Hi, we've had enough enquiries from research labs now that I want our own hexapod robot in the range: a small platform on six legs, hung over the work, that moves and leans in all directions. We'd build it to order, about two a year, each for one customer who does fast handling and assembly trials. It must carry 3 kg at 2 g and 1 kg at 5 g, and take a 250 N downward pull on the tool for 10 s. The working space is 400 mm across and 100 mm high, measured at the platform. At the bottom of it I need 20° of lean on the centre line and 12° at the rim; at the top 16° and 6° will do. It should return to a spot within 0.1 mm.

The tool flange is ISO 9409-1-31.5-4-M5. Include a gripper on 6 bar air; the parts have a 24 mm round head over an 18 mm neck. A power cut must drop neither platform nor part. No fans, because they'd blow over the samples. The bay is 2.1 m wide, 1.9 m deep and 2.0 m high, and the floor allows 600 kg with the frame. Leave 550 mm free under the gripper, and 1.1 m open at the front for a trolley. People walk past the back, so close it behind the work. The control cabinet stands outside and plugs in.

Parts and outside work should stay under 70,000 euros a machine, so there's no money for tooling that two a year won't repay. We turn, mill, grind and weld ourselves. Nearby we have foundries, moulders, gear cutters, laser and folding shops, printing bureaus, extruders, heat treaters and anodisers, plus the usual catalogues.

The designer's answer:

**What 5 g and 20° of lean ask for**

Platform, tool and lower rod halves weigh 22 N, or 2.2 kg. With 1 kg at 5 g, the legs push 3.2 × 49 = 157 N, or 188 N upward with the weight. Every kilogram that travels with the platform costs another 49 N, so the motors should stay on the base. A 400 mm move at 5 g peaks at √(0.4 × 49) = 4.4 m/s. The 250 N pull is the largest steady load.

**Legs: where the motors sit**

| Option | At the brief's limits | Verdict |
|---|---|---|
| Six telescopic legs | Electric cylinders of about 3 kg each; half of that moves, adding 9 kg to 3.2 kg | Almost four times the force at 5 g |
| Six carriages on rails | Light legs, but six long guides to cover and grease above the samples | More cost and dirt |
| Six cranks on fixed motors, with rods of fixed length | The motors stay on the base; cranks, rods and platform are light | Chosen |

The motors stand in three facing pairs at 120°, their axes 360 mm from the centre. Cranks are 240 mm, rods 564 mm. The hexagonal frame ring is 1.85 m across its corners. Axes 150 mm further out would widen it by 2 × 150 / cos 30° = 346 mm, to 2.19 m, too wide for the bay.

The rim, with the platform leaning the worst way, sets how far the cranks must turn. A platform joint that lies a inward of its drive axis and b below it, at a distance d, puts the crank at 180° − atan(b / a) − acos((d² + 240² − 564²) / (480 × d)) below the horizontal:

| Place | a; b | Crank |
|---|---|---|
| Top, rim nearest the drive, 6° lean | 110; 453 mm | 103.7 − 101.2 = 2.5° |
| Bottom, rim farthest from it, 12° lean | 511; 574 mm | 131.7 − 26.4 = 105.3° |

The cranks therefore turn from 2° to 106°; a range of 10° to 100° would fall short by 7.5° and 5.3°. The buffers stay clear, as they meet a crank only at 11° above the horizontal and 141° below it. The elbows open from 54° to 143°, within their 45° to 175°. Between base and crank the tool lines are at least 312 mm long and need about 297 mm at 106°; round the elbow they have 197 mm for about 160 mm.

**Torque at the cranks**

With the platform level and 500 mm below the axes, the rods rise at 34°. The pull and the weight make 272 N, so each rod carries 272 / (6 × sin 34.3°) = 80 N. Its lever about the drive is 239 mm: 19 Nm.

Leaning and moving off centre raise this steeply, because the linkage nears poses where it can't hold the platform. The controller therefore permits a pose only if it leans 20° at most and the 250 N pull asks no more than 60 Nm of any drive.

| Drive | Needed | Available |
|---|---|---|
| 250 N for 10 s | up to 60 Nm | 90 Nm for 5 s; by heat, 10 s × (60/90)² = 4.4 s of that |
| 3 kg at 2 g; 1 kg at 5 g | 55; 74 Nm, estimates | 90 Nm peak |
| Holding without power | up to 60 Nm | 90 Nm brake |
| Speed | 4.4 m/s through the middle: 4.4 × cos 34° / 0.239 = 15 rad/s, about 870°/s | 1200°/s |

**Direct drive, because of 0.1 mm**

A gearbox with 3 arcminutes of play moves the crank's tip 240 × 0.00087 = 0.21 mm, twice the whole allowance. So each shaft carries its own torque motor, brake and 23-bit absolute encoder. The air gap is at about 67.5 mm radius and 72 mm long; 20 kPa of shear there gives 2π × 0.0675² × 0.072 × 20,000 = 41 Nm, rated 40.

Without fans, about 200 W leaves through housing, bracket and base at 4 to 6 W/K. The housing then runs 33 to 50 K above the room. The stator is keyed and bonded into a plain aluminium housing. A matched pair of 7010 bearings takes the crank's load; the rear 6005 floats.

**Six turning axes in every leg**

Each leg has the drive, two elbow pivots, rod spin and two platform pivots. Without the spin it would have only five, and would hold the platform back.

Ball rod ends rarely lean beyond 25°. Here a 200 mm sideways move leans a rod by asin(200 / 564) = 21°, and the platform's 12° can add to that. The joints allow 40° one way and 45° the other. Each end therefore gets a steel yoke on two preloaded 7901 bearings, with a rod eye swinging in its slot. The same yoke serves all twelve places.

At 90 Nm, a rod square to its crank carries 90 / 0.24 = 375 N; with the elbow open to 143° that rises to 375 / sin 143° = 623 N. The 16 × 1.5 mm tube in 7075 buckles at π² × 71,000 × 1815 / 564² = 4.0 kN.

**Hanging it over the work**

The drive axes are 1300 mm above the floor. The base is 20 mm aluminium plate of about 1.5 m², so 81 kg. Steel would add 154 kg and break the 600 kg limit.

The base sits inside a welded ring of 100 × 200 mm box beams, 10 mm clear at its closest flats. Twelve M16 bolts hang it from three cross beams. Their solid bosses are marked from the base and drilled after welding, and peel shims fill the gaps, so a crooked weldment doesn't pull the plate out of flat.

The front posts stand under the side beams, which leaves the front open. A sheet between the rear posts closes the back.

**Gripping a 3 kg part**

The bought three-finger gripper closes with 420 N. At a friction factor of 0.5 that holds 210 N, against 3 × 9.81 × 3 = 88 N when lifting at 2 g. Ledges on the fingers reach under the head, so a jolt can't pull the part out. Without air, a spring keeps 120 N: 60 N of hold against 29 N of weight.

**Pieces from stock, not from tooling**

Twelve motor housings a year don't repay a casting pattern, so they are turned.

| Pieces | Material | Process and what it asks |
|---|---|---|
| Frame | S235 | Saw, laser, weld; vent holes in closed boxes |
| Base, seat plates, pads | 6061 | Laser and drill; base and seat plates from ground-flat plate |
| Brackets | 6061 | Laser, weld; then face foot and motor seat square |
| Housings, shields, caps, covers, tool adapter, fingers | 6061 | Turn or mill; spigots centre shields, caps and adapter |
| Shafts, hubs, clamp rings | C45 | Turn; grind the shaft seats |
| Cranks, platform | 7075 | Mill, pocketed for low mass |
| Yokes, eyes, joint pins | 42CrMo4 | Turn, mill, grind |
| Glands, spacers, washers | Stainless 303 | Turn; grind matched lengths |
| Rod tubes; rod ends | 7075; 6061 | Saw; turn and bond |
| Hood, rear panel | 5052 | Laser; fold the hood |

Motors, brakes, encoders, bearings, switches, force sensor, gripper and polyurethane buffers are bought.

**Cables kept off the moving legs**

Motor cables rise through bushes in the base and cross its top to couplings in the roof of a hood, where the cabinet plugs in from above. Only two air hoses and the sensor cable follow a crank and rod, with a loop at each joint.

**Building and servicing**

The frame is set over the base, which is shimmed, hoisted and bolted. Each bracket, motor and crank is a bench-built unit, dowelled and bolted on from below. The first rod is screwed onto its upper eye, then pinned to the platform, which a fixture carries. The other five are pinned to the platform first and then screwed onto their upper eyes. All six are set to length and locked. After service, an 8 mm gauge pin through the bracket into the crank resets the encoder's zero.

**Check against the brief**

| Target | Verdict |
|---|---|
| Working space and lean | To be tested; with the lean, cranks have to reach from 2.5° to 105.3° below the horizontal, and their range is 2° to 106°; the 60 Nm limit leaves the lean asked for at top and bottom |
| 3 kg at 2 g, 1 kg at 5 g | To be tested; estimates leave 16 Nm at worst. The pauses that keep a cycle's rms torque under 40 Nm are to be worked out |
| 250 N for 10 s | The drives hold it, at about 60 Nm at most in permitted poses; gripper and sensor to be tested, once ledges and sensor are calculated for it, as friction alone holds 210 N |
| 0.1 mm return | To be tested, cold and warm. Each kelvin in the base moves the axes out by 360 × 0.000023 = 0.008 mm, which lifts the level platform by 0.008 / tan 34.3° = 0.012 mm, so about 8 K use up the 0.1 mm; the controller must correct this drift |
| Flange, 6 bar | Met: four M5 on a 31.5 mm circle, 20 mm recess; 6 bar gripper |
| 24 mm head, 18 mm neck | Fits: with the pads at 24 mm, the ledges leave 19 mm. Fully open they leave 25 mm, only 0.5 mm clear all round the head; how far the rubber squeezes is to be tested; past 0.5 mm the ledges touch the neck and must be cut back |
| Cabinet outside | Met: its cables and hoses plug into the hood's roof |
| Power cut | Brakes and spring hold at rest; stopping from speed to be tested |
| No fans | Met: none fitted |
| Bay | Met: 1.85 × 1.65 m, 1.70 m high with the cabinet's plugs, in 2.1 × 1.9 × 2.0 m |
| 600 kg | Estimated 470 to 540 kg; to be weighed |
| 550 mm under gripper | Met: about 640 mm, fully leaned |
| 1.1 m front opening | Met: 1.23 m between the shoes |
| Closed back | Met behind the work: 860 mm wide; the cell's fence must guard the rest |
| 70,000 euros | Not costed; parts and outside work must be priced before release. Stock material, no casting patterns and one repeated yoke serve it |

These weak spots stay open:
- The housings can reach 75 °C, too hot to touch. The cell's fence must keep people away while the robot runs, and each motor carries a hot-surface warning sign on its outward side for whoever loads or services it; touch guards or a cooling time must still be settled.
- The buffers only catch a crank whose rod is off; the controller must guard every other pose, and be proven to.
- The yoke bearings have an estimated static safety of only 1.5 to 2.4 at peak torque; their maker must confirm that it will do, or larger ones go in.
- The posts let the frame sway at about 24 Hz even with rigid ends (4 × 2.6 kN/mm under 470 kg), so motion profiles must avoid exciting it.

design.py (build123d, millimetres) builds the pieces and their assembly, and ends with product, the parts list, where each made piece names the folder of its shop programs. Its other words: bodies: what moves as one, the first standing still; joins: how the copies of a body hold; joints: a tree, each at 0 in the pose drawn; loops: pins that close a linkage; cables: drawn only; order: each copy with the way it comes from, and how far; show: about six seconds of the product at work; yearly: how many are made in a year; spec: the ratings, loads, sizes and flows of such a product; drives: what moves each axis; tools: tool points with their payload. Part 1 of 4:

FILE: design.py
"""HEXA: a six-crank parallel robot with direct drives, hung under a portal frame."""

import math
from functools import cache

from build123d import *


# ---------------------------------------------------------------- skeleton
AXIS_HEIGHT = 1300          # drive axes over the floor
BASE_R = 360                # centre to each pair's axis
CRANK_L = 240
ROD_L = 564
PLATFORM_R = 50             # centre to each barrel's axis
HALF_PAIR = 47              # middle of a pair to its joint centres
PAIRS = (270, 30, 150)      # front, right, left
CRANK_RANGE = (2, 106)      # below the outward horizontal
SWING = (40, 45)            # of a rod in its yoke: toward crank or platform, which it meets at 41, and away
ELBOW_RANGE = (45, 175)     # between crank and rod
BARREL_RANGE = (-140, 140)  # of a rod above the platform's plane
POSE = (-17, 2, -504, -12, -11, -12)    # platform: x, y, z from the drive plane; turns about x, y, z
RATED_TORQUE, PEAK_TORQUE = 40, 90      # N m: for good in still air; for 5 s, and what a brake holds
TOOL_FORCE, PLATFORM_WEIGHT = 250, 22   # N: downward on the tool, for 10 s; platform, tool and the lower halves of the rods
MOST_TILT, POSE_TORQUE = 20, 60         # a pose is permitted if that force asks no more of any drive: two thirds of its peak and its brake

# ---------------------------------------------------------------- screws and edges
PITCH = {3: 0.5, 4: 0.7, 5: 0.8, 6: 1, 8: 1.25, 10: 1.5, 16: 2}
CORE = {3: 2.5, 4: 3.3, 5: 4.2, 6: 5, 8: 6.8, 10: 8.5, 16: 14}
CLEAR = {3: 3.4, 4: 4.5, 5: 5.5, 6: 6.6, 10: 11, 16: 17.5}
CBORE = {4: 8, 5: 10, 6: 11, 10: 18}
SUNK_HEAD = {4: 8.96, 5: 11.2}
HEAD = {3: 5.5, 4: 7, 5: 8.5, 6: 10, 10: 16, 16: 24}
KEY_AF = {3: 2.5, 4: 3, 5: 4, 6: 5, 10: 8, 16: 14}
LEAD_IN = 0.5
SMALL_LEAD_IN = 0.3
SLIP = 0.04                 # comes off every spigot
WIDE_SLIP = 0.12            # and off those over 100 across
BOND = 0.1                  # comes off every bonded seat
TUBE_BOND = 0.3             # room for epoxy, on the diameter
PIN_GRIP, PIN_PLAY = 0.02, 0.03     # a dowel's holes are reamed so much under, and over
NIP = 0.8                   # what clamps a matched pair of bearings stands so far off its own seat: the pair may be 0.5 under its width


def ring_of(radius, count, start=0):
    return [polar(radius, start + 360 * k / count) for k in range(count)]


def polar(radius, angle):
    return radius * math.cos(math.radians(angle)), radius * math.sin(math.radians(angle))


def both_sides(half):
    """An outline or a hole pattern, completed by its mirror image in x."""
    return [*half, *((-x, *rest) for x, *rest in reversed(half))]


# ---------------------------------------------------------------- drive
# Drive frame: z along the motor's axis from the middle of the pair, y up. Turned pieces are lists of
# steps: the first z, then (diameter, z where it ends[, its own chamfer]).
CRANK_Z = 71
CRANK_T = 22
CAM_Z = CRANK_Z + CRANK_T
CAM_T = 4
HUB_Z = CAM_Z + CAM_T
HUB_END = HUB_Z + 15
PLATE_Z = 104
PLATE_T = 20
PLATE_END = PLATE_Z + PLATE_T
MOTOR_SEAT_D, MOTOR_SEAT = 208, 2       # faced square to the foot after welding
SHIELD_Z = PLATE_END - MOTOR_SEAT
HOUSING_Z = SHIELD_Z + 12
CAP_Z = 289
COVER_Z = CAP_Z + 17
COVER_END = COVER_Z + 18
MOTOR_D = 206
MOTOR_PILOT = 140
MOTOR_BOLT_R, CAP_BOLT_R = 96, 94
FLANGE_SCREWS = ring_of(MOTOR_BOLT_R, 8, 22.5)
SHIELD_SCREWS = ring_of(MOTOR_BOLT_R, 4, 45)
CAP_SCREWS = ring_of(CAP_BOLT_R, 16, 11.25)
FLANGE_SEAT, SHIELD_SEAT, CAP_SEAT = 7, 7, 5        # counterbore depths
FLANGE_TAP, SHIELD_TAP, CAP_TAP = 14, 13, 10
# One dowel through the shield clocks it to bracket and housing, and one in the housing clocks the cap
MOTOR_DOWEL, DOWEL_PROUD, CAP_DOWEL_DEPTH = 6, 6, 10
MOTOR_DOWEL_AT, CAP_DOWEL_AT = (0, -MOTOR_BOLT_R), (-MOTOR_BOLT_R, 0)
# An 8 mm gauge pin, pushed through the bracket into the crank, sets the encoder's zero after any service
MASTER_PIN, MASTER_R, MASTER_ANGLE, MASTER_DEPTH = 8, 118, 30, 10
RATING_PLATE, RATING_Z, RATING_CLOCK = (100, 60, 0.3), 155, -78       # round the housing, along it, thick; its lettering is left off
HOT_SIGN, HOT_SIGN_Z, HOT_SIGN_CLOCK = (50, 50, 0.3), 232, 20         # on the outward side, where the gusset leaves it in sight; its symbol is left off
TEST_PLUG, TEST_PLUG_Z, TEST_PLUG_CLOCK = (5, 10), 246, 210           # a set screw shuts the port at which the seals are tested

MAIN_BEARING = (50, 80, 16)     # 7010, a back-to-back pair
MAIN_Z = 120
MAIN_END = MAIN_Z + 2 * MAIN_BEARING[2]
REAR_BEARING = (25, 47, 12)     # 6005, floating
REAR_Z = 289
STATOR = (136, 175, 90)         # bore, outside, length over the windings
STATOR_Z, WINDING = 144, 9
STATOR_END = STATOR_Z + STATOR[2]
# The stator is keyed, and bonded with its iron against a shoulder. The heat-conducting epoxy cures at 120 C, so that
# at any lower heat the housing is shrunk onto the bond: by 0.2 at 20 C, by 0.09 at the 75 C of rated torque
IRON_Z, IRON_END = STATOR_Z + WINDING, STATOR_END - WINDING
WINDING_BORE, WINDING_D = STATOR[0] + 6, STATOR[1] - 10
SHOULDER_D, SHOULDER_L = WINDING_D + 4, 4
STATOR_KEY_H, STATOR_KEY_SUNK, STATOR_KEY_L = 5, 3, 63      # DIN 6885-3 A, the low form, in a notch stamped in every lamination
STATOR_KEYWAY_TOP = STATOR[1] / 2 + 2.2
MOUTH_D, MOUTH_L = 180, 8       # the seals' lands lie outside that keyway
ROTOR = (112, 134, IRON_END - IRON_Z)
ROTOR_Z = IRON_Z
CARRIER_END = ROTOR_Z + ROTOR[2] + 3
CARRIER_BORE = 48
LOCKNUT = (45, 62, 13)          # KMK 9, M45x1.5
LOCKNUT_Z = CARRIER_END - 25
BRAKE_D, BRAKE_BORE = 140, 42   # it is piloted in the cap
BRAKE_Z, BRAKE_END = 239, 287
BRAKE_HUB_Z = BRAKE_Z - 2
BRAKE_BOLT_R = 38               # inside the cover's seal
BRAKE_SCREWS, BRAKE_SEAT, BRAKE_TAP = ring_of(BRAKE_BOLT_R, 4), 6.5, 16
BRAKE_DOWEL, BRAKE_DOWEL_AT = 6, polar(BRAKE_BOLT_R, 225)
ENCODER_D, ENCODER_T = 64, 11
ENCODER_PILOT, ENCODER_BORE, ENCODER_FLAT = 41, 20, 8       # the pilot centres its head; the flat clocks its hub, which the shaft's screw clamps
ENCODER_FLAT_Z, ENCODER_HUB_END = 302, 315
ENCODER_BOLT_R = 27.5
ENCODER_SCREWS = ring_of(ENCODER_BOLT_R, 3, 30)
ENCODER_DOWEL, ENCODER_DOWEL_AT, ENCODER_DOWEL_DEPTH = 3, polar(ENCODER_BOLT_R, 90), 6
SEAL_CORD, SEAL_W, SEAL_H = 2, 2.65, 1.5    # O-rings in shield, cap and cover, squeezed by a quarter
FRONT_SEAL_Z, SEAL_Z = HOUSING_Z + 2, CAP_Z - 2 - SEAL_W
SEAL_D, COVER_SEAL_D = MOUTH_D - 2 * SEAL_H, 93

PILOT_D = 68
HUB_D = 132
HUB_SCREWS = ring_of(52, 8)
HUB_DOWEL_R, HUB_DOWEL = 41.5, 6
HUB_GRIP = 0.08                 # the hub is shrunk on at 200 C; bore and seat are ground
KEY_W, KEY_H, KEY_SUNK = 8, 7, 4            # DIN 6885 A
KEYS = {"hub": (PILOT_D, HUB_Z + 0.5, 14), "rotor": (CARRIER_BORE, 158, 36), "brake": (REAR_BEARING[0], 243, 36)}    # seat, from z, length

# The steps of clamp ring, shield, shaft and rotor carrier, and the bores of housing and cap
CLAMP_T = 5                     # the ring bears on the bearings, clear of the shield
CLAMP_SCREWS = ring_of(47, 4)
CLAMP_TAP = 9
CLAMP_OUT, CLAMP_IN = (MAIN_Z - CLAMP_T, [(106, MAIN_Z)]), (MAIN_Z - CLAMP_T, [(72, MAIN_Z)])
SHIELD_OUT = (SHIELD_Z - 7, [(MOTOR_PILOT - WIDE_SLIP, SHIELD_Z), (MOTOR_D, HOUSING_Z), (MOUTH_D - WIDE_SLIP, FRONT_SEAL_Z),
                             (SEAL_D, FRONT_SEAL_Z + SEAL_W), (MOUTH_D - WIDE_SLIP, HOUSING_Z + 7), (104, MAIN_END + 5)])
SHIELD_IN = (SHIELD_Z - 7, [(108, MAIN_Z + NIP), (MAIN_BEARING[1], MAIN_END), (72, MAIN_END + 5)])
HOUSING_OUT = (HOUSING_Z, [(MOTOR_D, CAP_Z)])
HOUSING_IN = (HOUSING_Z, [(MOUTH_D, HOUSING_Z + MOUTH_L, 1), (STATOR[1], IRON_END), (SHOULDER_D, IRON_END + SHOULDER_L), (STATOR[1], CAP_Z - MOUTH_L), (MOUTH_D, CAP_Z, 1)])
CAP_OUT = (CAP_Z - 7, [(MOUTH_D - WIDE_SLIP, SEAL_Z), (SEAL_D, SEAL_Z + SEAL_W), (MOUTH_D - WIDE_SLIP, CAP_Z), (MOTOR_D, COVER_Z, 1)])
CAP_IN = (CAP_Z - 7, [(BRAKE_D, BRAKE_END), (REAR_BEARING[1], REAR_Z + REAR_BEARING[2] + 1), (ENCODER_PILOT, COVER_Z)])
SHAFT_END = ENCODER_HUB_END - 5
SHAFT_TAP = 16
SHAFT_THREAD_Z, SHAFT_THREAD_END = LOCKNUT_Z - 2, LOCKNUT_Z + LOCKNUT[2] + 2
SHAFT_OUT = (CRANK_Z, [(PILOT_D - SLIP, HUB_Z), (PILOT_D + HUB_GRIP, HUB_END), (74, HUB_END + 2), (58, MAIN_Z), (MAIN_BEARING[0], MAIN_END - 1),
                       (CARRIER_BORE - 2 * SLIP, SHAFT_THREAD_Z - 3.15), (42.5, SHAFT_THREAD_Z), (LOCKNUT[0], SHAFT_THREAD_END, 1), (36, BRAKE_HUB_Z),
                       (REAR_BEARING[0], REAR_Z + REAR_BEARING[2] - 0.5), (ENCODER_BORE, SHAFT_END)])
HUB_OUT, HUB_IN = (HUB_Z, [(HUB_D, HUB_END)]), (HUB_Z, [(PILOT_D, HUB_END)])
CARRIER_OUT = (MAIN_END, [(58, MAIN_END + 7), (ROTOR[0] - BOND, CARRIER_END - 3), (ROTOR[0] + 4, CARRIER_END)])
CARRIER_IN = (MAIN_END, [(MAIN_BEARING[0] + 1, MAIN_END + 1), (CARRIER_BORE, LOCKNUT_Z), (92, CARRIER_END)])

POWER_Z = 252                   # the terminal box stands on top of the housing, over a window for the leads
POWER_FLAT, POWER_WINDOW, POWER_WINDOW_AT = MOTOR_D / 2 - 6, 28, (0, -4.5)
MOTOR_EARTH, MOTOR_EARTH_CLOCK = (0, 15), 215       # the earth terminal: M4 in the housing's bare flat, inside the box
POWER_THREAD, SIGNAL_THREAD = (20, 1.5), (12, 1)
TERMINAL_D, TERMINAL_H, TERMINAL_ROOF, TERMINAL_ROOM, TERMINAL_SEAL_D = 68, 18, 6, 40, 46
TERMINAL_OUT = (0, [(TERMINAL_D, TERMINAL_H)])
TERMINAL_IN = (0, [(TERMINAL_ROOM, TERMINAL_H - TERMINAL_ROOF), (POWER_THREAD[0], TERMINAL_H, 0)])
TERMINAL_SCREWS, TERMINAL_TAP = both_sides([polar(29, 30), polar(29, -30)]), 8.5
STATOR_PLUG, BRAKE_PLUG, ENCODER_PLUG = (10, 7, 10), (7, 4, 10), (8, 4, 6)      # wide, thick, and long outside the socket
PLUG_DEPTH, LATCH_W = 6, 3
LEAD_R, EARTH_LEAD_R, ENCODER_LEAD_R = 78, 83.5, 38     # the slack of the leads lies round the brake and round the encoder
COVER_D = 124
COVER_ROOM_D, COVER_ROOM_H = 88, 15
COVER_CLOCK = 135               # where its lug points
ENCODER_CLOCK = COVER_CLOCK - 90    # and the encoder's socket
COVER_LUG_R, COVER_LUG_W, COVER_BLEND = 84, 30, 12
COVER_SCREWS = ring_of(54, 8, 22.5)
COVER_DISH_D, COVER_DISH = 80, 1
COVER_SEAT, COVER_TAP = 10.5, 10
COVER_PLUG_D = 14
SIGNAL_Z = COVER_Z + 9
SIGNAL_TAP = 10

CAM_CLOCK = 135                 # from the crank to the cam's lug
CAM_LUG_R, CAM_LUG_W = 86, 36
SWITCH_CLOCK = 123
SWITCH = (34, 26, 24)           # long, wide, high
SWITCH_R = CAM_LUG_R + 3
SWITCH_SCREWS = [(24, 7), (24, -7)]

CRANK_HUB_R, CRANK_TIP_R = 62, 16
CRANK_SEAT = 6.5
CRANK_WALL, CRANK_FLOOR, CRANK_CORNER = 5, 5, 6
CRANK_POCKETS = ((70, MASTER_R - MASTER_PIN), (MASTER_R + MASTER_PIN, 218))       # the rib between them takes the gauge pin
CRANK_DOWEL_DEPTH = 8

# ---------------------------------------------------------------- bracket and base (x: outward from the axis)
FOOT_Y = 148
FOOT_T, FOOT_STOCK = 15, 5      # the stock is faced off after welding
SEAT_Y = FOOT_Y + FOOT_T
SEAT_T = 6
BASE_Y = SEAT_Y + SEAT_T
BASE_T = 20                     # base and seat plates are of ground-flat plate
BASE_TOP = AXIS_HEIGHT + BASE_Y + BASE_T
CHIN_R, CHIN_CORNER = 110, (140, -54)
CHIN_APEX = CHIN_R / math.cos(math.atan2(CHIN_CORNER[0], -CHIN_CORNER[1]) - math.acos(CHIN_R / math.hypot(*CHIN_CORNER)))
PLATE_OUTLINE = [(-200, FOOT_Y, 0), (-186, -14, 8), (-CHIN_CORNER[0], CHIN_CORNER[1], 20), (0, -CHIN_APEX, CHIN_R), (*CHIN_CORNER, 20),
                 (163, -34, 8), (182, 42, 10), (205, 48, 8), (222, 66, 8), (222, FOOT_Y, 0)]
GUSSET_X, GUSSET_T = 125, 15
GUSSET_OUTLINE = [(PLATE_END, -50, 0), (182, -50, 10), (272, FOOT_Y, 0), (PLATE_END + 10, FOOT_Y, 0), (PLATE_END, FOOT_Y - 10, 0)]
GUSSET_WINDOW = [(150, -5, 7), (168, -5, 7), (222, 114, 8), (150, 114, 8)]
FOOT_OUTLINE = both_sides([(105, 64, 10), (125, 38, 10), (203, 38, 10), (230, 65, 10), (230, 132, 20), (186, 240, 15), (146, 282, 10), (100, 282, 5), (100, 160, 30)])
FOOT_BOLTS = both_sides([(166, 61), (169, 219)])
FOOT_DOWELS, FOOT_DOWEL = both_sides([(198, 70)]), 8     # the first in a hole of the foot, the second in a slot
FOOT_DOWEL_DEPTH = 13
FOOT_JACKS = both_sides([(174, 184)])       # M8, to press the bracket off its dowels
FOOT_SEAT = 10.2
SEAT_OUTLINE = both_sides([(255, 28, 4), (255, 150, 4), (187, 272, 4), (160, 296, 4), (88, 296, 4), (88, 150, 30)])
SEAT_SCREWS, SEAT_TAP = both_sides([(209, 209)]), 12        # they hold the seat plate until the bracket is bolted on

STOPS = ((-116, -38, 145), (188, 62, 90))   # middle of each buffer's face, and the way it is pressed
BUFFER = (47, 36, 28)
STOP = (22, 45, 30)
STOP_SCREWS = [(12, 12), (12, -12)]
STOP_RECESS, STOP_SEAT = 2, 7

BASE_FLATS = (690, 630)         # toward the pairs, and between them
BASE_CORNER = 40
LIFTING_EYES, LIFTING_SHANK = ring_of(610, 3, PAIRS[0]), 17
BUSH_D, BUSH_BORE = 36, 31      # the power plug passes through
POWER_WAY, SIGNAL_WAY, SWITCH_WAY = (0, POWER_Z), (0, SIGNAL_Z), (-70, 0)     # cable holes, x and z in the drive frame
PAD = (125, 92, 6)
PAD_R = 553
PAD_SCREWS = [(40, 0), (-40, 0)]
CENTRE_SCREWS = ring_of(62, 3, 90)
CENTRE_T, CENTRE_SEAT, CENTRE_TAP, CENTRE_HOLE, CUP_D = 8, 4.5, 10, 80, 60
CENTRE_OUT = (-CENTRE_T, [(150, 0, 1), (CENTRE_HOLE - 1, 4)])
CENTRE_IN = (-CENTRE_T, [(CUP_D, 4)])
CUP_OUT = (-CENTRE_T - 4, [(74, -CENTRE_T), (CUP_D - BOND, 4), (CUP_D - 1, 14)])
CUP_IN = (-CENTRE_T - 4, [(50, 10)])

FRAME_R = 800                   # centre to the outside of the six beams
BEAM = (100, 200, 4)            # wide, high, wall
POST = (100, 100, 5)
BOX_CORNER = 8
CROSS_BEAM, CROSS_R, CROSS_LIFT = (50, 100, 4), 410, 7      # one over each pair of drives, clear of the base
# Solid bosses through the cross beams. Only when the frame is welded are they marked from the base's own M16 threads and drilled
MOUNT, MOUNT_PLACES = (20, 32, 114), (-400, -130, 130, 400)     # bore, outside, length
MOUNT_HOLE = MOUNT[1] + 0.25
SHIM = (17, 34, 3)              # peeled or doubled to the gap under each boss, so that the base is not pulled out of flat
FRAME_WASHER = (17, 30, 3)
BOLT_RELIEFS, BOLT_RELIEF_D = both_sides([(CROSS_R - BASE_R, MOUNT_PLACES[2])]), 20     # in the seat plate, for a frame bolt's tip where the shim is peeled
BEAM_Z = BASE_TOP - BASE_T - 65
VENT_D = 6                      # lets the air out in welding
SHOE, SHOE_HOLES = (200, 200, 12), [(x, y) for x in (-73, 73) for y in (-73, 73)]       # for M16 floor anchors
POST_L = BEAM_Z - SHOE[2]
POST_X = 400
POST_PLACES = [(0, -POST_X), (0, POST_X), (2, 200), (4, -200)]      # beam, and place along it
PANEL = (2 * POST_X + 60, BEAM_Z - 110, 2)
PANEL_Z, PANEL_HOLE = 100, 6.6      # wide, for M5 in a weldment
PANEL_LEVELS = [PANEL_Z + PANEL[1] / 2 + k * 400 for k in (-1.5, -0.5, 0.5, 1.5)]

# The hood is a bridge. Between its two end walls lies only the 24 V board; under the open roof beyond them every cable is plugged to a coupling
HOOD_L, HOOD_W, HOOD_H, HOOD_FLANGE, HOOD_ROOM = 330, 270, 140, 36, 152
HOOD_T, HOOD_BEND = 4, 5
HOOD_SCREWS = [(x, y * (HOOD_W / 2 + 24)) for x in (-100, 100) for y in (-1, 1)]
HOOD_TAP = 14
HOOD_WINDOW, LID = (100, 130), (130, 160, 4)        # the board comes out through the window
LID_SCREWS, LID_HOLE = [(x, y) for x in (-57, 57) for y in (-72, 72)], 5
SIDES = (-1, 1, 1, 1, -1, -1)       # the end that each chain's cables take
POWER_PORTS = [(side * 112, y) for side, y in zip(SIDES, (-95, -95, -15, 65, 65, -15))]
SIGNAL_PORTS = [(x, y + 38) for x, y in POWER_PORTS]
SWITCH_PORT = (0, -105)
*AIR_PORTS, SENSOR_PORT = [(-148, y) for y in (110, 82, 42)]
POWER_BULKHEAD, SIGNAL_BULKHEAD, SWITCH_THREAD, AIR_THREAD = (25, 1.5), (16, 1.5), (10, 1), (10, 1)
HOOD_PORTS = ((POWER_PORTS, POWER_BULKHEAD), ([*SIGNAL_PORTS, SENSOR_PORT], SIGNAL_BULKHEAD), ([SWITCH_PORT], SIGNAL_THREAD), (AIR_PORTS, AIR_THREAD))
HOOD_GAP = 0.2              # round its end walls
SWITCH_LANE, POWER_LANE, SIGNAL_LANE, TOOL_LANE = 18, 36, 60, 76        # heights at which the cables cross the base
SWITCH_INLETS = [(y, SWITCH_LANE) for y in (-36, -36, 0, 36, 36, 0)]    # in the end walls
POWER_CABLE, SIGNAL_CABLE, THIN_CABLE = 10, 6, 3
BOARD = (70, 100, 1.6)
BOARD_HOLES = [(x, y) for x in (-30, 30) for y in (-45, 45)]
BOARD_INPUTS = [(side * 27, y) for side, y in zip(SIDES, (-26, -26, 0, 26, 26, 0))]
BOARD_OUTPUT = (0, -42)
BOARD_LIFT, BOARD_TAP = 12, 8
HOOD_EARTH, EARTH_TAP = (45, -105), 14      # M6 on bare spots
LUG, MOTOR_LUG = (16, 6, 1, 6), (12, 3.5, 0.8, 4)       # screw to end, barrel, thickness, screw
TOOTHED_WASHER = (8, 1)         # outside, and thickness as squeezed

# ---------------------------------------------------------------- joints (z from the joint's centre, y the pin)
YOKE_REACH = CRANK_Z - HALF_PAIR            # joint centre to the face that carries it
YOKE_D, YOKE_W, YOKE_FLOOR = 22, 20, 16.5
# The angular-contact bearings of yokes and rods are matched pairs: they are preloaded when clamped on spacers of equal length.
YOKE_BEARING = (12, 24, 6)      # 7901, back to back; the first lies in the gland, the second in the crank or barrel
YOKE_SEAT_Z, YOKE_SPACER = YOKE_REACH - 1, 9
GLAND_WEB_Z = YOKE_SEAT_Z + YOKE_BEARING[2]
GLAND_END = GLAND_WEB_Z + YOKE_SPACER
YOKE_END = GLAND_END + YOKE_BEARING[2]
YOKE_TAP = 11
INNER_SPACER = (12.1, 15.5, YOKE_SPACER)    # bore, outside, length
SPACER_MATCH = 0.002            # the gland's ground web is measured, and its own spacer is ground to that within so much
WASHER_T, WASHER_SPIGOT = 2.4, 1
YOKE_OUT = (0, [(YOKE_D, 19.7), (INNER_SPACER[1], YOKE_SEAT_Z), (YOKE_BEARING[0], YOKE_END - WASHER_SPIGOT - NIP)])
YOKE_LIP = 21
GLAND_D, GLAND_THREAD, GLAND_SLOT = 27, (25, 0.75), 3
GLAND_SLIP = 0.01               # its pilot is ground, in one holding with its bearing seat
GLAND_Z, GLAND_THREAD_Z, GLAND_THREAD_END = YOKE_SEAT_Z - 1.5, 31.3, 35
GLAND_TAP_END = GLAND_THREAD_END + 1.8      # the tap's lead runs out beyond the gland's thread, and short of the bearing seat
GLAND_OUT = (GLAND_Z, [(GLAND_D - GLAND_SLIP, GLAND_THREAD_Z - 1.1), (23.9, GLAND_THREAD_Z), (GLAND_THREAD[0], GLAND_THREAD_END, 0.3), (23.8, GLAND_END)])
GLAND_IN = (GLAND_Z, [(YOKE_BEARING[1], GLAND_WEB_Z), (20.5, GLAND_END, 0)])
YOKE_STEPS = [(GLAND_D, GLAND_THREAD_Z), (GLAND_THREAD[0], GLAND_TAP_END), (GLAND_THREAD[0] - GLAND_THREAD[1], GLAND_END), (YOKE_BEARING[1], YOKE_END)]
WASHER_OUT = (-WASHER_SPIGOT, [(YOKE_BEARING[0] - 0.1, 0), (INNER_SPACER[1], 0.5), (YOKE_LIP - 0.6, WASHER_T)])
PIN_D, PIN_HEAD, PIN_THREAD, PIN_KEY = 6, 8, (6, 0.75), (4, 2.5)    # a shoulder screw clamps the eye's inner rings to one cheek; its head slides in the other
EYE_D, EYE_W, EYE_NECK = 21, 10.8, 10.5
EYE_BEARING = (PIN_D, 13, 5)    # flanged, with an extended inner ring
EYE_FLANGE, EYE_PROUD = (15, 1), 0.4
EYE_BORE = EYE_BEARING[1] + 0.03    # room for the retaining compound
# Only the bearing at the clamped cheek seats on its flange. The other's recess is deeper by more than the rings' widths and the floors can stray (0.35),
# and it is bonded while a pin clamps the two inner rings together: so the joint pin's force never passes the balls
EYE_FLOAT = 0.5
EYE_RECESS_D, EYE_RECESSES = EYE_FLANGE[0] + 0.25, {1: EYE_FLANGE[1] + EYE_FLOAT, -1: EYE_FLANGE[1]}
EYE_HALF = EYE_W / 2 + EYE_PROUD
YOKE_CHEEKS, YOKE_MOUTH = (-EYE_HALF, EYE_HALF + 0.6), -8.2     # the slot's faces, and where their lead-ins begin
PIN_OUT = (-YOKE_W / 2, [(PIN_THREAD[0], -EYE_HALF, 0.5), (5, 1.1 - EYE_HALF), (PIN_D - 0.01, EYE_HALF), (PIN_HEAD - 0.02, YOKE_W / 2)])
ROD_THREAD, ROD_NUT_T = (8, 1), 4           # sets the rod's length
ROD_TOP = 29                    # elbow centre to the rod's end
UPPER_EYE_OUT = (0, [(EYE_NECK, 19), (6.5, 21), (ROD_THREAD[0], 46, 0.6)])
SPIN_BEARING = (8, 16, 4)       # 718/8, back to back
SPIN_Z, SPIN_SPACER = 33, 6
SPIN_END = SPIN_Z + 2 * SPIN_BEARING[2] + SPIN_SPACER
SPIN_INNER_SPACER, SPIN_OUTER_SPACER = (8.1, 10.4, SPIN_SPACER), (13, 15.9, SPIN_SPACER)
SPIN_WASHER = (6.1, SPIN_INNER_SPACER[1], 2)        # the nut's seat
LOWER_EYE_D = 15
LOWER_EYE_NECK = [(EYE_NECK, 19), (LOWER_EYE_D, 23)]
LOWER_EYE_OUT = (23, [(LOWER_EYE_D, SPIN_Z - 3), (SPIN_INNER_SPACER[1], SPIN_Z), (SPIN_BEARING[0], SPIN_END - NIP), (4.6, SPIN_END + 1), (6, SPIN_END + 11, 0.6)])
SLEEVE_THREAD, SLEEVE_END = (18, 1), 60
SLEEVE_TAP_END = SPIN_END + 2.2             # three pitches beyond the socket's thread
SLEEVE_OUT = (SPIN_Z - 2, [(22, SLEEVE_END, 1)])
SLEEVE_IN = (SPIN_Z - 2, [(14, SPIN_Z), (SPIN_BEARING[1], SPIN_END + 0.5), (SLEEVE_THREAD[0] - SLEEVE_THREAD[1], SLEEVE_TAP_END, 0), (SLEEVE_THREAD[0], SLEEVE_END, 0)])
TUBE_D, TUBE_WALL, TUBE_Z = 16, 1.5, SLEEVE_END + 3
SOCKET_END = 86
SOCKET_OUT = (SPIN_END, [(15.8, SLEEVE_TAP_END + 3 * SLEEVE_THREAD[1]), (SLEEVE_THREAD[0], SLEEVE_END - 1.4, 0.6), (16.5, SLEEVE_END + NIP), (20, SOCKET_END, 1)])     # the nose seats, not the shoulder
SOCKET_IN = (SPIN_END, [(13.5, TUBE_Z), (TUBE_D + TUBE_BOND, SOCKET_END)])
SLEEVE_AF, SOCKET_AF, FLAT_L = 20, 19, 10   # spanner flats
INSERT_FLANGE, INSERT_TAP = 4, 22
INSERT_OUT = (0, [(TUBE_D, INSERT_FLANGE), (TUBE_D - 2 * TUBE_WALL - TUBE_BOND, 35)])
TUBE_L = ROD_L - TUBE_Z - ROD_TOP - INSERT_FLANGE

# ---------------------------------------------------------------- platform and tool (z from the plane of the joints)
PLATFORM_T, PLATFORM_DISC_R, PLATFORM_BLEND = 30, 41, 5.5
BARREL_HALF, BARREL_EDGE = HALF_PAIR - YOKE_REACH, 12
PLATFORM_POCKET_D, PLATFORM_POCKET_H = 60, 14
PLATFORM_FLAT = PLATFORM_DISC_R - 0.5               # at the back, for the tie that relieves the tool's lines
FLANGE_Z = -PLATFORM_T / 2
TOOL_SCREWS = ring_of(15.75, 4, 45)         # ISO 9409-1-31.5-4-M5
TOOL_DOWEL, TOOL_DOWEL_D, TOOL_RECESS = polar(15.75, 90), 5, (20, 4)
TOOL_DOWEL_SHANK, TOOL_DOWEL_HEAD = 7, 5    # a diamond pin: the spigot centres the tool, the pin only clocks it
TOOL_DOWEL_DIAMOND = (7.4, 4.2)             # the diagonals of its four flats, which leave two lands 1.5 wide
ADAPTER_END, ADAPTER_SEAT = FLANGE_Z - 11, 5.5
SENSOR_D, SENSOR_T = 54, 15
SENSOR_TOP = ADAPTER_END + 1.5
SENSOR_SCREWS = ring_of(22, 4)
ADAPTER_OUT = (ADAPTER_END, [(76, FLANGE_Z, 1), (TOOL_RECESS[0] - SLIP, FLANGE_Z + 3)])
ADAPTER_IN = (ADAPTER_END, [(SENSOR_D + 0.1, SENSOR_TOP)])
GRIPPER_TOP = SENSOR_TOP - SENSOR_T
GRIPPER_D, GRIPPER_FLAT, GRIPPER_H = 62, 24, 22
GRIPPER_BOSS = (16, 1.5)
GRIPPER_SCREWS = ring_of(16, 3, 30)
JAWS = (90, 210, 330)
JAW_STROKE = 3                  # each way from the middle
JAW_Z = GRIPPER_TOP - GRIPPER_H - 2
TOOL_Z = JAW_Z - 25
FITTINGS = [(7, GRIPPER_TOP - 9), (-7, GRIPPER_TOP - 9)]
FINGER_W, FINGER_L = 12, 32
FINGER_R, LEDGE_R, LEDGE_T = 14, 9.5, 3     # the ledge reaches under a collar of the part, so that no jolt pulls it out
FINGER_TIP = JAW_Z - FINGER_L
FINGER_BACK = [(23, FINGER_TIP, 2), (37, JAW_Z - 10, 4), (37, JAW_Z, 1), (FINGER_R, JAW_Z, 1)]
FINGER_OUTLINE = [(FINGER_R, FINGER_TIP + LEDGE_T, 2.2), (LEDGE_R, FINGER_TIP + LEDGE_T, 0.5), (LEDGE_R, FINGER_TIP, 1), *FINGER_BACK]
FINGER_SCREW_R, FINGER_DOWEL_R, FINGER_DOWEL, FINGER_GRIP = 30, 21.5, 3, 6
FINGER_PAD, FINGER_PAD_Z = (22, FINGER_W, 2), JAW_Z - 15.5
TOOL_CHAIN = 4                  # the tool's lines follow this crank and rod
CLIP_OFFSET, CLIPS = 13, (130, 300, 470)
TIE_HEIGHT, TIES = 6, (50, 181)     # on the crank's edge at the hub, and in its outer pocket, where no buffer comes


# ================================================================ helpers
def contour(steps, edge=LEAD_IN, inside=False):
    """The (diameter, z) corners of turned steps, with each outward corner chamfered; a groove's lips stay sharp."""
    z, rows = steps
    way = -1 if inside else 1
    size = [-math.inf, *(way * row[0] for row in rows), -math.inf]
    groove = [0 < k <= len(rows) and size[k - 1] > size[k] < size[k + 1] for k in range(len(size))]
    points = []
    for k, (d, end, *own) in enumerate(rows, 1):
        first, last = (0 if groove[n] else max(0, min(own[0] if own else edge, (size[k] - size[n]) / 4)) for n in (k - 1, k + 1))
        first, last = (c if c > 0.1 else 0 for c in (first, last))
        points += [(d - way * 2 * first, z), (d, z + first)] if first else [(d, z)]
        points += [(d, end - last), (d - way * 2 * last, end)] if last else [(d, end)]
        z = end
    return points


def half_section(outside, bore=None, edge=LEAD_IN):
    """The sketch to revolve about Z. A bore that ends early is blind."""
    out = contour(outside, edge)
    if bore is None:
        back = [(0, out[-1][1]), (0, out[0][1])]
    elif (floor := bore[1][-1][1]) < out[-1][1]:
        back = [(0, out[-1][1]), *reversed(contour((bore[0], [*bore[1], (0, floor + 1)]), edge, True)[:-4] + [(0, floor)])]
    else:
        back = contour(bore, edge, True)[::-1]
    return Plane.XZ * outline([(d / 2, z, 0) for d, z in out + back])


def outline(corners):
    """A sketch through (x, y, corner radius)."""
    turning = sum(a[0] * b[1] - a[1] * b[0] for a, b in zip(corners, corners[1:] + corners[:1]))
    with BuildSketch() as sketch:
        Polygon(*[c[:2] for c in (corners if turning > 0 else corners[::-1])], align=None)
        for x, y, radius in corners:
            if radius:
                fillet(sketch.vertices().sort_by_distance((x, y, 0))[0], radius)
    return sketch.sketch


def ball_contour(ball, steps, neck=()):
    """The (diameter, z) corners of a shank, from where it leaves a ball at the origin."""
    shank = [*neck, *contour(steps, SMALL_LEAD_IN)[2:]]
    return [(shank[0][0], math.sqrt(ball ** 2 - shank[0][0] ** 2) / 2), *shank]


def ball_section(ball, steps, neck=()):
    shank = [(d / 2, z) for d, z in ball_contour(ball, steps, neck)]
    with BuildSketch() as sketch:
        with BuildLine():
            ThreePointArc((0, -ball / 2), polar(ball / 2, -45), shank[0])
            Polyline(*shank, (0, shank[-1][1]), (0, -ball / 2))
        make_face()
    return Plane.XZ * sketch.sketch


def tube_section(bore, outside, z0, z1, edge=0):
    return half_section((z0, [(outside, z1)]), (z0, [(bore, z1)]), edge)


def on_face(points, z, up=True):
    """Places for holes at (x, y), on a face at z that looks up or down."""
    return Locations(*[Location((x, y, z), (0 if up else 180, 0, 0)) for x, y in points])


def drill_depth(size, thread):
    return thread + 2 * PITCH[size]


def tapped(size, depth):
    Hole(size / 2, depth)
    Hole(CORE[size] / 2, drill_depth(size, depth))


def counterbored(size, seat, depth):
    CounterBoreHole(CLEAR[size] / 2, CBORE[size] / 2, seat, depth)


def reamed(diameter, depth):
    """A blind hole; the drill goes deeper than the reamer."""
    Hole(diameter / 2, depth)
    Hole(round(diameter) / 2 - 0.1, depth + 1)


def lead_in(diameter, edge=LEAD_IN):
    Cone(diameter / 2 - edge, diameter / 2 + edge, 2 * edge, align=(Align.CENTER, Align.CENTER, Align.MAX), mode=Mode.SUBTRACT)


def keyway_top(bore):
    return bore / 2 + KEY_H - KEY_SUNK + 0.3


def keyway(top, z0, z1):
    with Locations((0, 0, z0)):
        Box(top, KEY_W, z1 - z0, align=(Align.MIN, Align.CENTER, Align.MIN), mode=Mode.SUBTRACT)


def spanner_flats(across, z0, z1):
    with Locations(*[(0, side * (across / 2 + 2), z0) for side in (1, -1)]):
        Box(2 * across, 4, z1 - z0, align=UP, mode=Mode.SUBTRACT)


def yoke_housing(depth):
    """The seat of a yoke's gland and second bearing, in a face that the current places lie on."""
    Hole(YOKE_LIP / 2, depth)
    for diameter, end in YOKE_STEPS:
        Hole(diameter / 2, end - YOKE_REACH)
    lead_in(GLAND_D, SMALL_LEAD_IN)


def plug_seat(size):
    """The pocket for a latching plug, with its key slot and catch, in a face that the current places lie on."""
    wide, thick, _ = size
    Box(wide, thick, PLUG_DEPTH, align=DOWN, mode=Mode.SUBTRACT)
    with Locations((-wide / 2, thick / 4, 0)):
        Box(1.6, 1.2, PLUG_DEPTH, align=DOWN, mode=Mode.SUBTRACT)
    with Locations((wide / 2, 0, 2 - PLUG_DEPTH)):
        Box(1.2, LATCH_W + 0.2, 2, align=DOWN, mode=Mode.SUBTRACT)


def spots(place, points):
    return [tuple((place * Pos(*p)).position)[:2] for p in points]


UP = (Align.CENTER, Align.CENTER, Align.MIN)
DOWN = (Align.CENTER, Align.CENTER, Align.MAX)


# ================================================================ frames of the six chains
CHAINS = range(6)
HAND = [1, -1] * 3              # 1: the drive frame's x points outward
VERTICAL = Vector(0, 0, 1)


def radial(i):
    return Vector(*polar(1, PAIRS[i // 2]))


def along(i):
    """From the middle of the pair toward motor i."""
    return radial(i).cross(VERTICAL) * HAND[i]


DRIVE = [Plane(radial(i) * BASE_R + VERTICAL * AXIS_HEIGHT, radial(i) * HAND[i], along(i)).location for i in CHAINS]


def platform_place(pose):
    return Pos(pose[0], pose[1], AXIS_HEIGHT + pose[2]) * Rot(Z=pose[5]) * Rot(Y=pose[4]) * Rot(X=pose[3])


def point(place, *xyz):
    return (place * Pos(*xyz)).position


def way(place, *xyz):
    return (point(place, *xyz) - place.position).normalized()


def wrist(i, pose=POSE):
    return point(platform_place(pose), radial(i) * PLATFORM_R + along(i) * HALF_PAIR)


def crank_angle(i, pose=POSE):
    """Inverse kinematics: the crank's angle below the horizontal, elbow outward."""
    reach = wrist(i, pose) - point(DRIVE[i], 0, 0, HALF_PAIR)
    out, down = reach.dot(radial(i)), -reach.Z
    return math.degrees(math.atan2(down, out) - math.acos((reach.length ** 2 + CRANK_L ** 2 - ROD_L ** 2) / (2 * CRANK_L * math.hypot(out, down))))


def clocked(i, angle):
    """The drive frame, turned so that x points at this angle above the outward horizontal."""
    return DRIVE[i] * Rot(Z=angle if HAND[i] > 0 else 180 - angle)


def solve(columns, right):
    """Gauss-Jordan elimination."""
    rows = [list(row) for row in zip(*columns, right)]
    for k in range(len(rows)):
        rows[k:] = sorted(rows[k:], key=lambda row: -abs(row[k]))
        pivot = [v / rows[k][k] for v in rows[k]]
        rows = [pivot if n == k else [v - row[k] * p for v, p in zip(row, pivot)] for n, row in enumerate(rows)]
    return [row[-1] for row in rows]


def drive_torques(pose):
    """N m at each drive, when the six rods carry the platform and the force on its tool."""
    place, lines, levers = platform_place(pose), [], []
    for i in CHAINS:
        elbow, foot = point(clocked(i, -crank_angle(i, pose)), CRANK_L, 0, HALF_PAIR), wrist(i, pose)
        rod = (elbow - foot).normalized()
        lines.append([*rod, *(foot - place.position).cross(rod)])
        levers.append((elbow - DRIVE[i].position).cross(rod).dot(along(i)) / 1000)
    load = [*(VERTICAL * (TOOL_FORCE + PLATFORM_WEIGHT)), *(way(place, 0, 0, 1) * TOOL_Z).cross(VERTICAL * TOOL_FORCE)]
    return [force * lever for force, lever in zip(solve(lines, load), levers)]


def permitted(pose):
    """The controller's guard against singular poses, for every point of a path. Whichever way the platform leans, it leaves 20 degrees of tilt
    on the axis and 12 at 200 from it, 560 under the drives; 460 under them it leaves 16 and 6."""
    tilt = way(platform_place(pose), 0, 0, 1).get_angle(VERTICAL)
    return round(tilt, 1) <= MOST_TILT and max(map(abs, drive_torques(pose))) <= POSE_TORQUE


def joint_frame(centre, axis, pin):
    return Plane(centre, pin.cross(axis), axis).location


PLATFORM = platform_place(POSE)
CRANK = [clocked(i, -crank_angle(i)) for i in CHAINS]
ELBOW = [point(CRANK[i], CRANK_L, 0, HALF_PAIR) for i in CHAINS]
WRIST = [wrist(i) for i in CHAINS]
ROD_UP = [(ELBOW[i] - WRIST[i]).normalized() for i in CHAINS]
BARREL_IN = [way(PLATFORM, -along(i)) for i in CHAINS]
ELBOW_PIN = [ROD_UP[i].cross(along(i)).normalized() * HAND[i] for i in CHAINS]
WRIST_PIN = [BARREL_IN[i].cross(ROD_UP[i]).normalized() * HAND[i] for i in CHAINS]
YOKE = [*(joint_frame(ELBOW[i], along(i), ELBOW_PIN[i]) for i in CHAINS), *(joint_frame(WRIST[i], BARREL_IN[i], WRIST_PIN[i]) for i in CHAINS)]
EYE = [*(joint_frame(ELBOW[i], -ROD_UP[i], ELBOW_PIN[i]) for i in CHAINS), *(joint_frame(WRIST[i], ROD_UP[i], WRIST_PIN[i]) for i in CHAINS)]
ROD = [joint_frame(WRIST[i], ROD_UP[i], ELBOW_PIN[i]) for i in CHAINS]
JAW = [PLATFORM * Rot(Z=a) for a in JAWS]
TOP = Pos(0, 0, BASE_TOP)
UNDERSIDE = Pos(0, 0, BASE_TOP - BASE_T)
FLIP = Rot(X=180)
UPRIGHT = Rot(X=-90)            # z onto y


def plan(i, x, z):
    """A place of drive frame i, seen from above."""
    return tuple(point(DRIVE[i], x, 0, z))[:2]


def stop_frame(x, y, angle, hand):
    return Location((hand * x, y, PLATE_Z), (0, 0, angle if hand > 0 else 180 - angle))


def block_frame(stop, hand):
    return stop_frame(*stop, hand) * Pos(BUFFER[0] - STOP_RECESS, 0, 0)


def switch_frame(hand):
    return stop_frame(*polar(SWITCH_R, SWITCH_CLOCK), SWITCH_CLOCK, hand)


FRAME_BOLTS = [p for a in PAIRS for p in spots(Rot(Z=a), [(CROSS_R, y) for y in MOUNT_PLACES])]
BASE_BOLTS = [plan(i, *p) for i in CHAINS for p in FOOT_BOLTS]
BASE_SEAT_SCREWS = [plan(i, *p) for i in CHAINS for p in SEAT_SCREWS]
BASE_DOWELS = [plan(i, *p) for i in CHAINS for p in FOOT_DOWELS]
CABLE_WAYS = [*(plan(i, *POWER_WAY) for i in CHAINS), *(plan(i, *SIGNAL_WAY) for i in CHAINS), *(plan(i, *SWITCH_WAY) for i in CHAINS[::2])]
PADS = [Rot(Z=a + 60) * Pos(PAD_R, 0, 0) for a in PAIRS]
BASE_PAD_SCREWS = [p for pad in PADS for p in spots(pad, PAD_SCREWS)]
BASE_EARTHS = [(HOOD_EARTH[0], -215), polar(CROSS_R + 120, PAIRS[0])]


# ================================================================ frame
def box_section(wide, high, wall):
    with BuildSketch() as section:
        RectangleRounded(wide, high, BOX_CORNER)
        RectangleRounded(wide - 2 * wall, high - 2 * wall, BOX_CORNER - wall, mode=Mode.SUBTRACT)
    return section.sketch


BEAM_HALF = (FRAME_R - BEAM[0] / 2) * math.tan(math.radians(30))


def make_beam():
    with BuildPart() as beam:
        extrude(Plane.YZ * box_section(*BEAM), BEAM_HALF + BEAM[0], both=True)
        for side in (1, -1):
            split(bisect_by=Plane((side * BEAM_HALF, 0, 0), z_dir=Vector(*polar(1, 90 + side * 60))))
        with Locations(Pos(0, BEAM[0] / 2, 0) * UPRIGHT):
            Hole(VENT_D / 2, 2 * BEAM[2])
    return beam.part


CROSS_HALF = (FRAME_R - BEAM[0] - CROSS_R / 2) / math.cos(math.radians(30))


def make_cross_beam():
    with BuildPart() as beam:
        extrude(Plane.YZ * box_section(*CROSS_BEAM), CROSS_HALF + CROSS_BEAM[0], both=True)
        for side in (1, -1):
            split(bisect_by=Plane((side * CROSS_HALF, 0, 0), z_dir=Vector(*polar(1, 270 - side * 60))))
        with on_face([(x, 0) for x in MOUNT_PLACES], CROSS_BEAM[1] / 2):
            Hole(MOUNT_HOLE / 2)
        with on_face([(0, 0)], CROSS_BEAM[1] / 2):      # vents it in welding, and takes the earth screw
            Hole(6 / 2, 2 * CROSS_BEAM[2])
    return beam.part


def make_front_post():
    with BuildPart() as post:
        extrude(box_section(*POST), POST_L)
    return post.part


def make_rear_post():
    with BuildPart() as post:
        extrude(box_section(*POST), POST_L)
        with Locations(*[Pos(0, POST[1] / 2, z - SHOE[2]) * UPRIGHT for z in PANEL_LEVELS]):
            Hole(5 / 2, 2 * POST[2])
    return post.part


def flat_sketch(size, corner):
    with BuildSketch() as flat:
        RectangleRounded(*size[:2], corner)
    return flat.sketch


def make_shoe():
    with BuildPart() as shoe:
        extrude(flat_sketch(SHOE, 15), SHOE[2])
        with on_face([*SHOE_HOLES, (0, 0)], SHOE[2]):       # the middle one vents the post
            Hole(CLEAR[16] / 2)
    return shoe.part


def make_mount():
    with BuildPart() as mount:
        Cylinder(MOUNT[1] / 2, MOUNT[2], align=UP)
        Hole(MOUNT[0] / 2)
    return mount.part


PANEL_SCREWS = [(x, z - PANEL_Z - PANEL[1] / 2) for x in (-POST_X, POST_X) for z in PANEL_LEVELS]


def make_rear_panel():
    with BuildPart() as panel:
        extrude(flat_sketch(PANEL, 5), PANEL[2])
        with on_face(PANEL_SCREWS, PANEL[2]):
            Hole(PANEL_HOLE / 2)
    return panel.part


# ================================================================ base
def base_sketch():
    side = (2 * BASE_FLATS[1] - BASE_FLATS[0]) / math.sqrt(3)
    return outline([(*p, BASE_CORNER) for a in PAIRS for p in spots(Rot(Z=a), [(BASE_FLATS[0], -side), (BASE_FLATS[0], side)])])


BASE_UNDER_TAPS = ((CENTRE_SCREWS, 4, CENTRE_TAP), (BASE_SEAT_SCREWS, 4, SEAT_TAP))
BASE_TOP_TAPS = ((BOARD_HOLES, 3, BOARD_TAP), (HOOD_SCREWS, 6, HOOD_TAP), (BASE_EARTHS, 6, EARTH_TAP))


def make_base_plate():
    with BuildPart() as base:
        extrude(base_sketch(), BASE_T)
        for places, diameter in (([(0, 0)], CENTRE_HOLE), (CABLE_WAYS, BUSH_D), (FRAME_BOLTS, 16), (BASE_BOLTS + LIFTING_EYES, 10),
                                 (BASE_DOWELS, FOOT_DOWEL - PIN_GRIP), (BASE_PAD_SCREWS, CLEAR[4])):
            with on_face(places, BASE_T):
                Hole(diameter / 2, BASE_T)
        for places, size, depth in BASE_UNDER_TAPS:
            with on_face(places, 0, up=False):
                tapped(size, depth)
        for places, size, depth in BASE_TOP_TAPS:
            with on_face(places, BASE_T):
                tapped(size, depth)
    return base.part


def make_seat_plate():
    with BuildPart() as seat:
        extrude(outline(SEAT_OUTLINE), SEAT_T)
        with on_face(FOOT_BOLTS, SEAT_T):
            Hole(CLEAR[10] / 2)
        with on_face(FOOT_DOWELS, SEAT_T):
            Hole(FOOT_DOWEL / 2 + 0.5)
        with on_face(BOLT_RELIEFS, SEAT_T):
            Hole(BOLT_RELIEF_D / 2)
        with on_face(SEAT_SCREWS, SEAT_T):
            CounterSinkHole(CLEAR[4] / 2, SUNK_HEAD[4] / 2, SEAT_T, 90)
    return seat.part


def make_datum_pad():
    with BuildPart() as pad:
        extrude(flat_sketch(PAD, 3), PAD[2])
        with on_face(PAD_SCREWS, PAD[2]):
            Hole(4 / 2)
    return pad.part


def make_centre_flange():
    with BuildPart() as flange:
        revolve(half_section(CENTRE_OUT, CENTRE_IN))
        with on_face(CENTRE_SCREWS, -CENTRE_T, up=False):
            counterbored(4, CENTRE_SEAT, CENTRE_T)
    return flange.part

def make_centre_cup():
    """A seat for the calibration gauge."""
    with BuildPart() as cup:
        revolve(half_section(CUP_OUT, CUP_IN))
    return cup.part


def make_hood():
    half, outer = HOOD_W / 2, HOOD_BEND + HOOD_T
    edge = half + HOOD_FLANGE
    with BuildPart() as hood:
        extrude(Plane.YZ * outline([*both_sides([(half, HOOD_H, outer), (half, HOOD_T, HOOD_BEND), (edge, HOOD_T, 0), (edge, 0, 0), (half - HOOD_T, 0, outer),
                                                 (half - HOOD_T, HOOD_H - HOOD_T, HOOD_BEND)])]), HOOD_L / 2, both=True)
        extrude(Plane.XY.offset(HOOD_H) * flat_sketch(HOOD_WINDOW, 8), -HOOD_T, mode=Mode.SUBTRACT)
        for places, diameter in (*((places, size[0]) for places, size in HOOD_PORTS), (LID_SCREWS, 4), ([*HOOD_SCREWS, HOOD_EARTH], CLEAR[6])):
            with on_face(places, HOOD_H):
                Hole(diameter / 2, HOOD_H)
    return hood.part


def make_hood_lid():
    """The board's lamps show through it."""
    with BuildPart() as lid:
        extrude(flat_sketch(LID, 8), LID[2])
        with on_face(LID_SCREWS, LID[2]):
            Hole(LID_HOLE / 2)
    return lid.part


def hood_end_sketch():
    half = HOOD_W / 2 - HOOD_T - HOOD_GAP
    return outline(both_sides([(half, HOOD_GAP, 1), (half, HOOD_H - HOOD_T - HOOD_GAP, HOOD_BEND)]))


def make_hood_end():
    with BuildPart() as wall:
        extrude(hood_end_sketch(), HOOD_T)
        with on_face(SWITCH_INLETS[1:4], HOOD_T):
            Hole(SWITCH_THREAD[0] / 2)
    return wall.part


def make_sensor_board():
    with BuildPart() as board:
        Box(*BOARD, align=UP)
        with on_face(BOARD_HOLES, BOARD[2]):
            Hole(3.2 / 2)
    return board.part


# ================================================================ bracket
def plate_sketch(hand):
    return outline([(hand * x, y, r) for x, y, r in PLATE_OUTLINE])


def plate_taps(hand):
    """M6 for the stop blocks, M4 for the switch."""
    return [p for stop in STOPS for p in spots(block_frame(stop, hand), STOP_SCREWS)], spots(switch_frame(hand), SWITCH_SCREWS)


def master_hole(hand):
    x, y = polar(MASTER_R, -MASTER_ANGLE)
    return hand * x, y


STOP_TAP, SWITCH_TAP = 14, 10


def make_bracket_plate_right():
    stops, switch = plate_taps(1)
    with BuildPart() as plate:
        extrude(plate_sketch(1), PLATE_T)
        with on_face([(0, 0)], PLATE_T):
            CounterBoreHole(MOTOR_PILOT / 2, MOTOR_SEAT_D / 2, MOTOR_SEAT)
        with on_face([(0, 0)], PLATE_T - MOTOR_SEAT):
            lead_in(MOTOR_PILOT)
        with on_face([MOTOR_DOWEL_AT], PLATE_T - MOTOR_SEAT):
            reamed(MOTOR_DOWEL + PIN_PLAY, DOWEL_PROUD + 1)
        with on_face([master_hole(1)], PLATE_T):
            Hole(MASTER_PIN / 2)
            lead_in(MASTER_PIN, SMALL_LEAD_IN)
        with on_face(FLANGE_SCREWS, 0, up=False):
            counterbored(6, FLANGE_SEAT, PLATE_T)
        with on_face(stops, 0, up=False):
            tapped(6, STOP_TAP)
        with on_face(switch, 0, up=False):
            tapped(4, SWITCH_TAP)
    return plate.part


def make_bracket_plate_left():
    with BuildPart() as plate:
        add(mirror(make_bracket_plate_right(), Plane.YZ, mode=Mode.PRIVATE))
    return plate.part


def dowel_slot():
    return Pos(*FOOT_DOWELS[1]) * SlotOverall(FOOT_DOWEL + 2, FOOT_DOWEL + PIN_PLAY, mode=Mode.PRIVATE)


def make_bracket_foot():
    slot = dowel_slot()
    with BuildPart() as foot:
        extrude(outline(FOOT_OUTLINE), FOOT_T)
        with on_face(FOOT_BOLTS, FOOT_T):
            counterbored(10, FOOT_SEAT, FOOT_T)
        with on_face(FOOT_DOWELS[:1], FOOT_T):
            Hole((FOOT_DOWEL + PIN_PLAY) / 2)
        extrude(slot, FOOT_T, mode=Mode.SUBTRACT)
        with on_face(FOOT_JACKS, FOOT_T):
            Hole(8 / 2)
    return foot.part


def make_gusset():
    with BuildPart() as gusset:
        extrude(outline(GUSSET_OUTLINE), GUSSET_T)
        extrude(outline(GUSSET_WINDOW), GUSSET_T, mode=Mode.SUBTRACT)
    return gusset.part


def stop_sketch():
    return outline([(0, -STOP[1] / 2, 1), (STOP[0], -STOP[1] / 2, 3), (STOP[0], STOP[1] / 2, 3), (0, STOP[1] / 2, 1)])


def make_stop_block():
    with BuildPart() as block:
        extrude(stop_sketch(), -STOP[2])
        Box(2 * STOP_RECESS, BUFFER[1] + 0.4, STOP[2], align=DOWN, mode=Mode.SUBTRACT)      # locates the buffer
        with on_face(STOP_SCREWS, -STOP[2], up=False):
            counterbored(6, STOP_SEAT, STOP[2])
    return block.part


# ================================================================ motor
TERMINAL_SEAT = Pos(0, POWER_FLAT, POWER_Z) * UPRIGHT
TEST_PLUG_SEAT = Rot(Z=TEST_PLUG_CLOCK) * Location((MOTOR_D / 2, 0, TEST_PLUG_Z), (0, 90, 0))
HOUSING_WALL, FLAT_WALL = (MOTOR_D - STATOR[1]) / 2, POWER_FLAT - STATOR[1] / 2


def make_motor_housing():
    with BuildPart() as housing:
        revolve(half_section(HOUSING_OUT, HOUSING_IN))
        keyway(STATOR_KEYWAY_TOP, HOUSING_Z + MOUTH_L, CAP_Z - MOUTH_L)
        with on_face([MOTOR_DOWEL_AT], HOUSING_Z, up=False):
            reamed(MOTOR_DOWEL + PIN_PLAY, DOWEL_PROUD + 1)
        with on_face([CAP_DOWEL_AT], CAP_Z):
            reamed(MOTOR_DOWEL - PIN_GRIP, CAP_DOWEL_DEPTH)
        with on_face(FLANGE_SCREWS, HOUSING_Z, up=False):
            tapped(6, FLANGE_TAP)
        with on_face(SHIELD_SCREWS, HOUSING_Z, up=False):
            tapped(5, SHIELD_TAP)
        with on_face(CAP_SCREWS, CAP_Z):
            tapped(4, CAP_TAP)
        with Locations(TERMINAL_SEAT):
            Cylinder((TERMINAL_D + 1) / 2, TERMINAL_H, align=UP, mode=Mode.SUBTRACT)
            with on_face([POWER_WINDOW_AT], 0):
                Hole(POWER_WINDOW / 2, 20)
            with on_face([MOTOR_EARTH], 0):
                Hole(4 / 2, FLAT_WALL + 1)
            with on_face(TERMINAL_SCREWS, 0):
                tapped(4, TERMINAL_TAP)
        with Locations(TEST_PLUG_SEAT):
            Hole(TEST_PLUG[0] / 2, HOUSING_WALL + 1)
    return housing.part


def make_terminal_box():
    with BuildPart() as box:
        revolve(half_section(TERMINAL_OUT, TERMINAL_IN))
        revolve(tube_section(TERMINAL_SEAL_D, TERMINAL_SEAL_D + 2 * SEAL_W, 0, SEAL_H), mode=Mode.SUBTRACT)
        with on_face(TERMINAL_SCREWS, TERMINAL_H):
            Hole(CLEAR[4] / 2)
    return box.part


def make_front_shield():
    with BuildPart() as shield:
        revolve(half_section(SHIELD_OUT, SHIELD_IN))
        with on_face(FLANGE_SCREWS, HOUSING_Z):
            Hole(CLEAR[6] / 2)
        with on_face([MOTOR_DOWEL_AT], HOUSING_Z):
            Hole((MOTOR_DOWEL - PIN_GRIP) / 2)
        with on_face(SHIELD_SCREWS, SHIELD_Z, up=False):
            counterbored(5, SHIELD_SEAT, HOUSING_Z - SHIELD_Z)
        with on_face(CLAMP_SCREWS, MAIN_Z + NIP, up=False):
            tapped(4, CLAMP_TAP)
    return shield.part


def make_clamp_ring():
    with BuildPart() as ring:
        revolve(half_section(CLAMP_OUT, CLAMP_IN))
        with on_face(CLAMP_SCREWS, MAIN_Z - CLAMP_T, up=False):
            CounterSinkHole(CLEAR[4] / 2, SUNK_HEAD[4] / 2, CLAMP_T, 90)
    return ring.part


COVER_TAPS = spots(Rot(Z=COVER_CLOCK), COVER_SCREWS)
ENCODER_TAP = 8
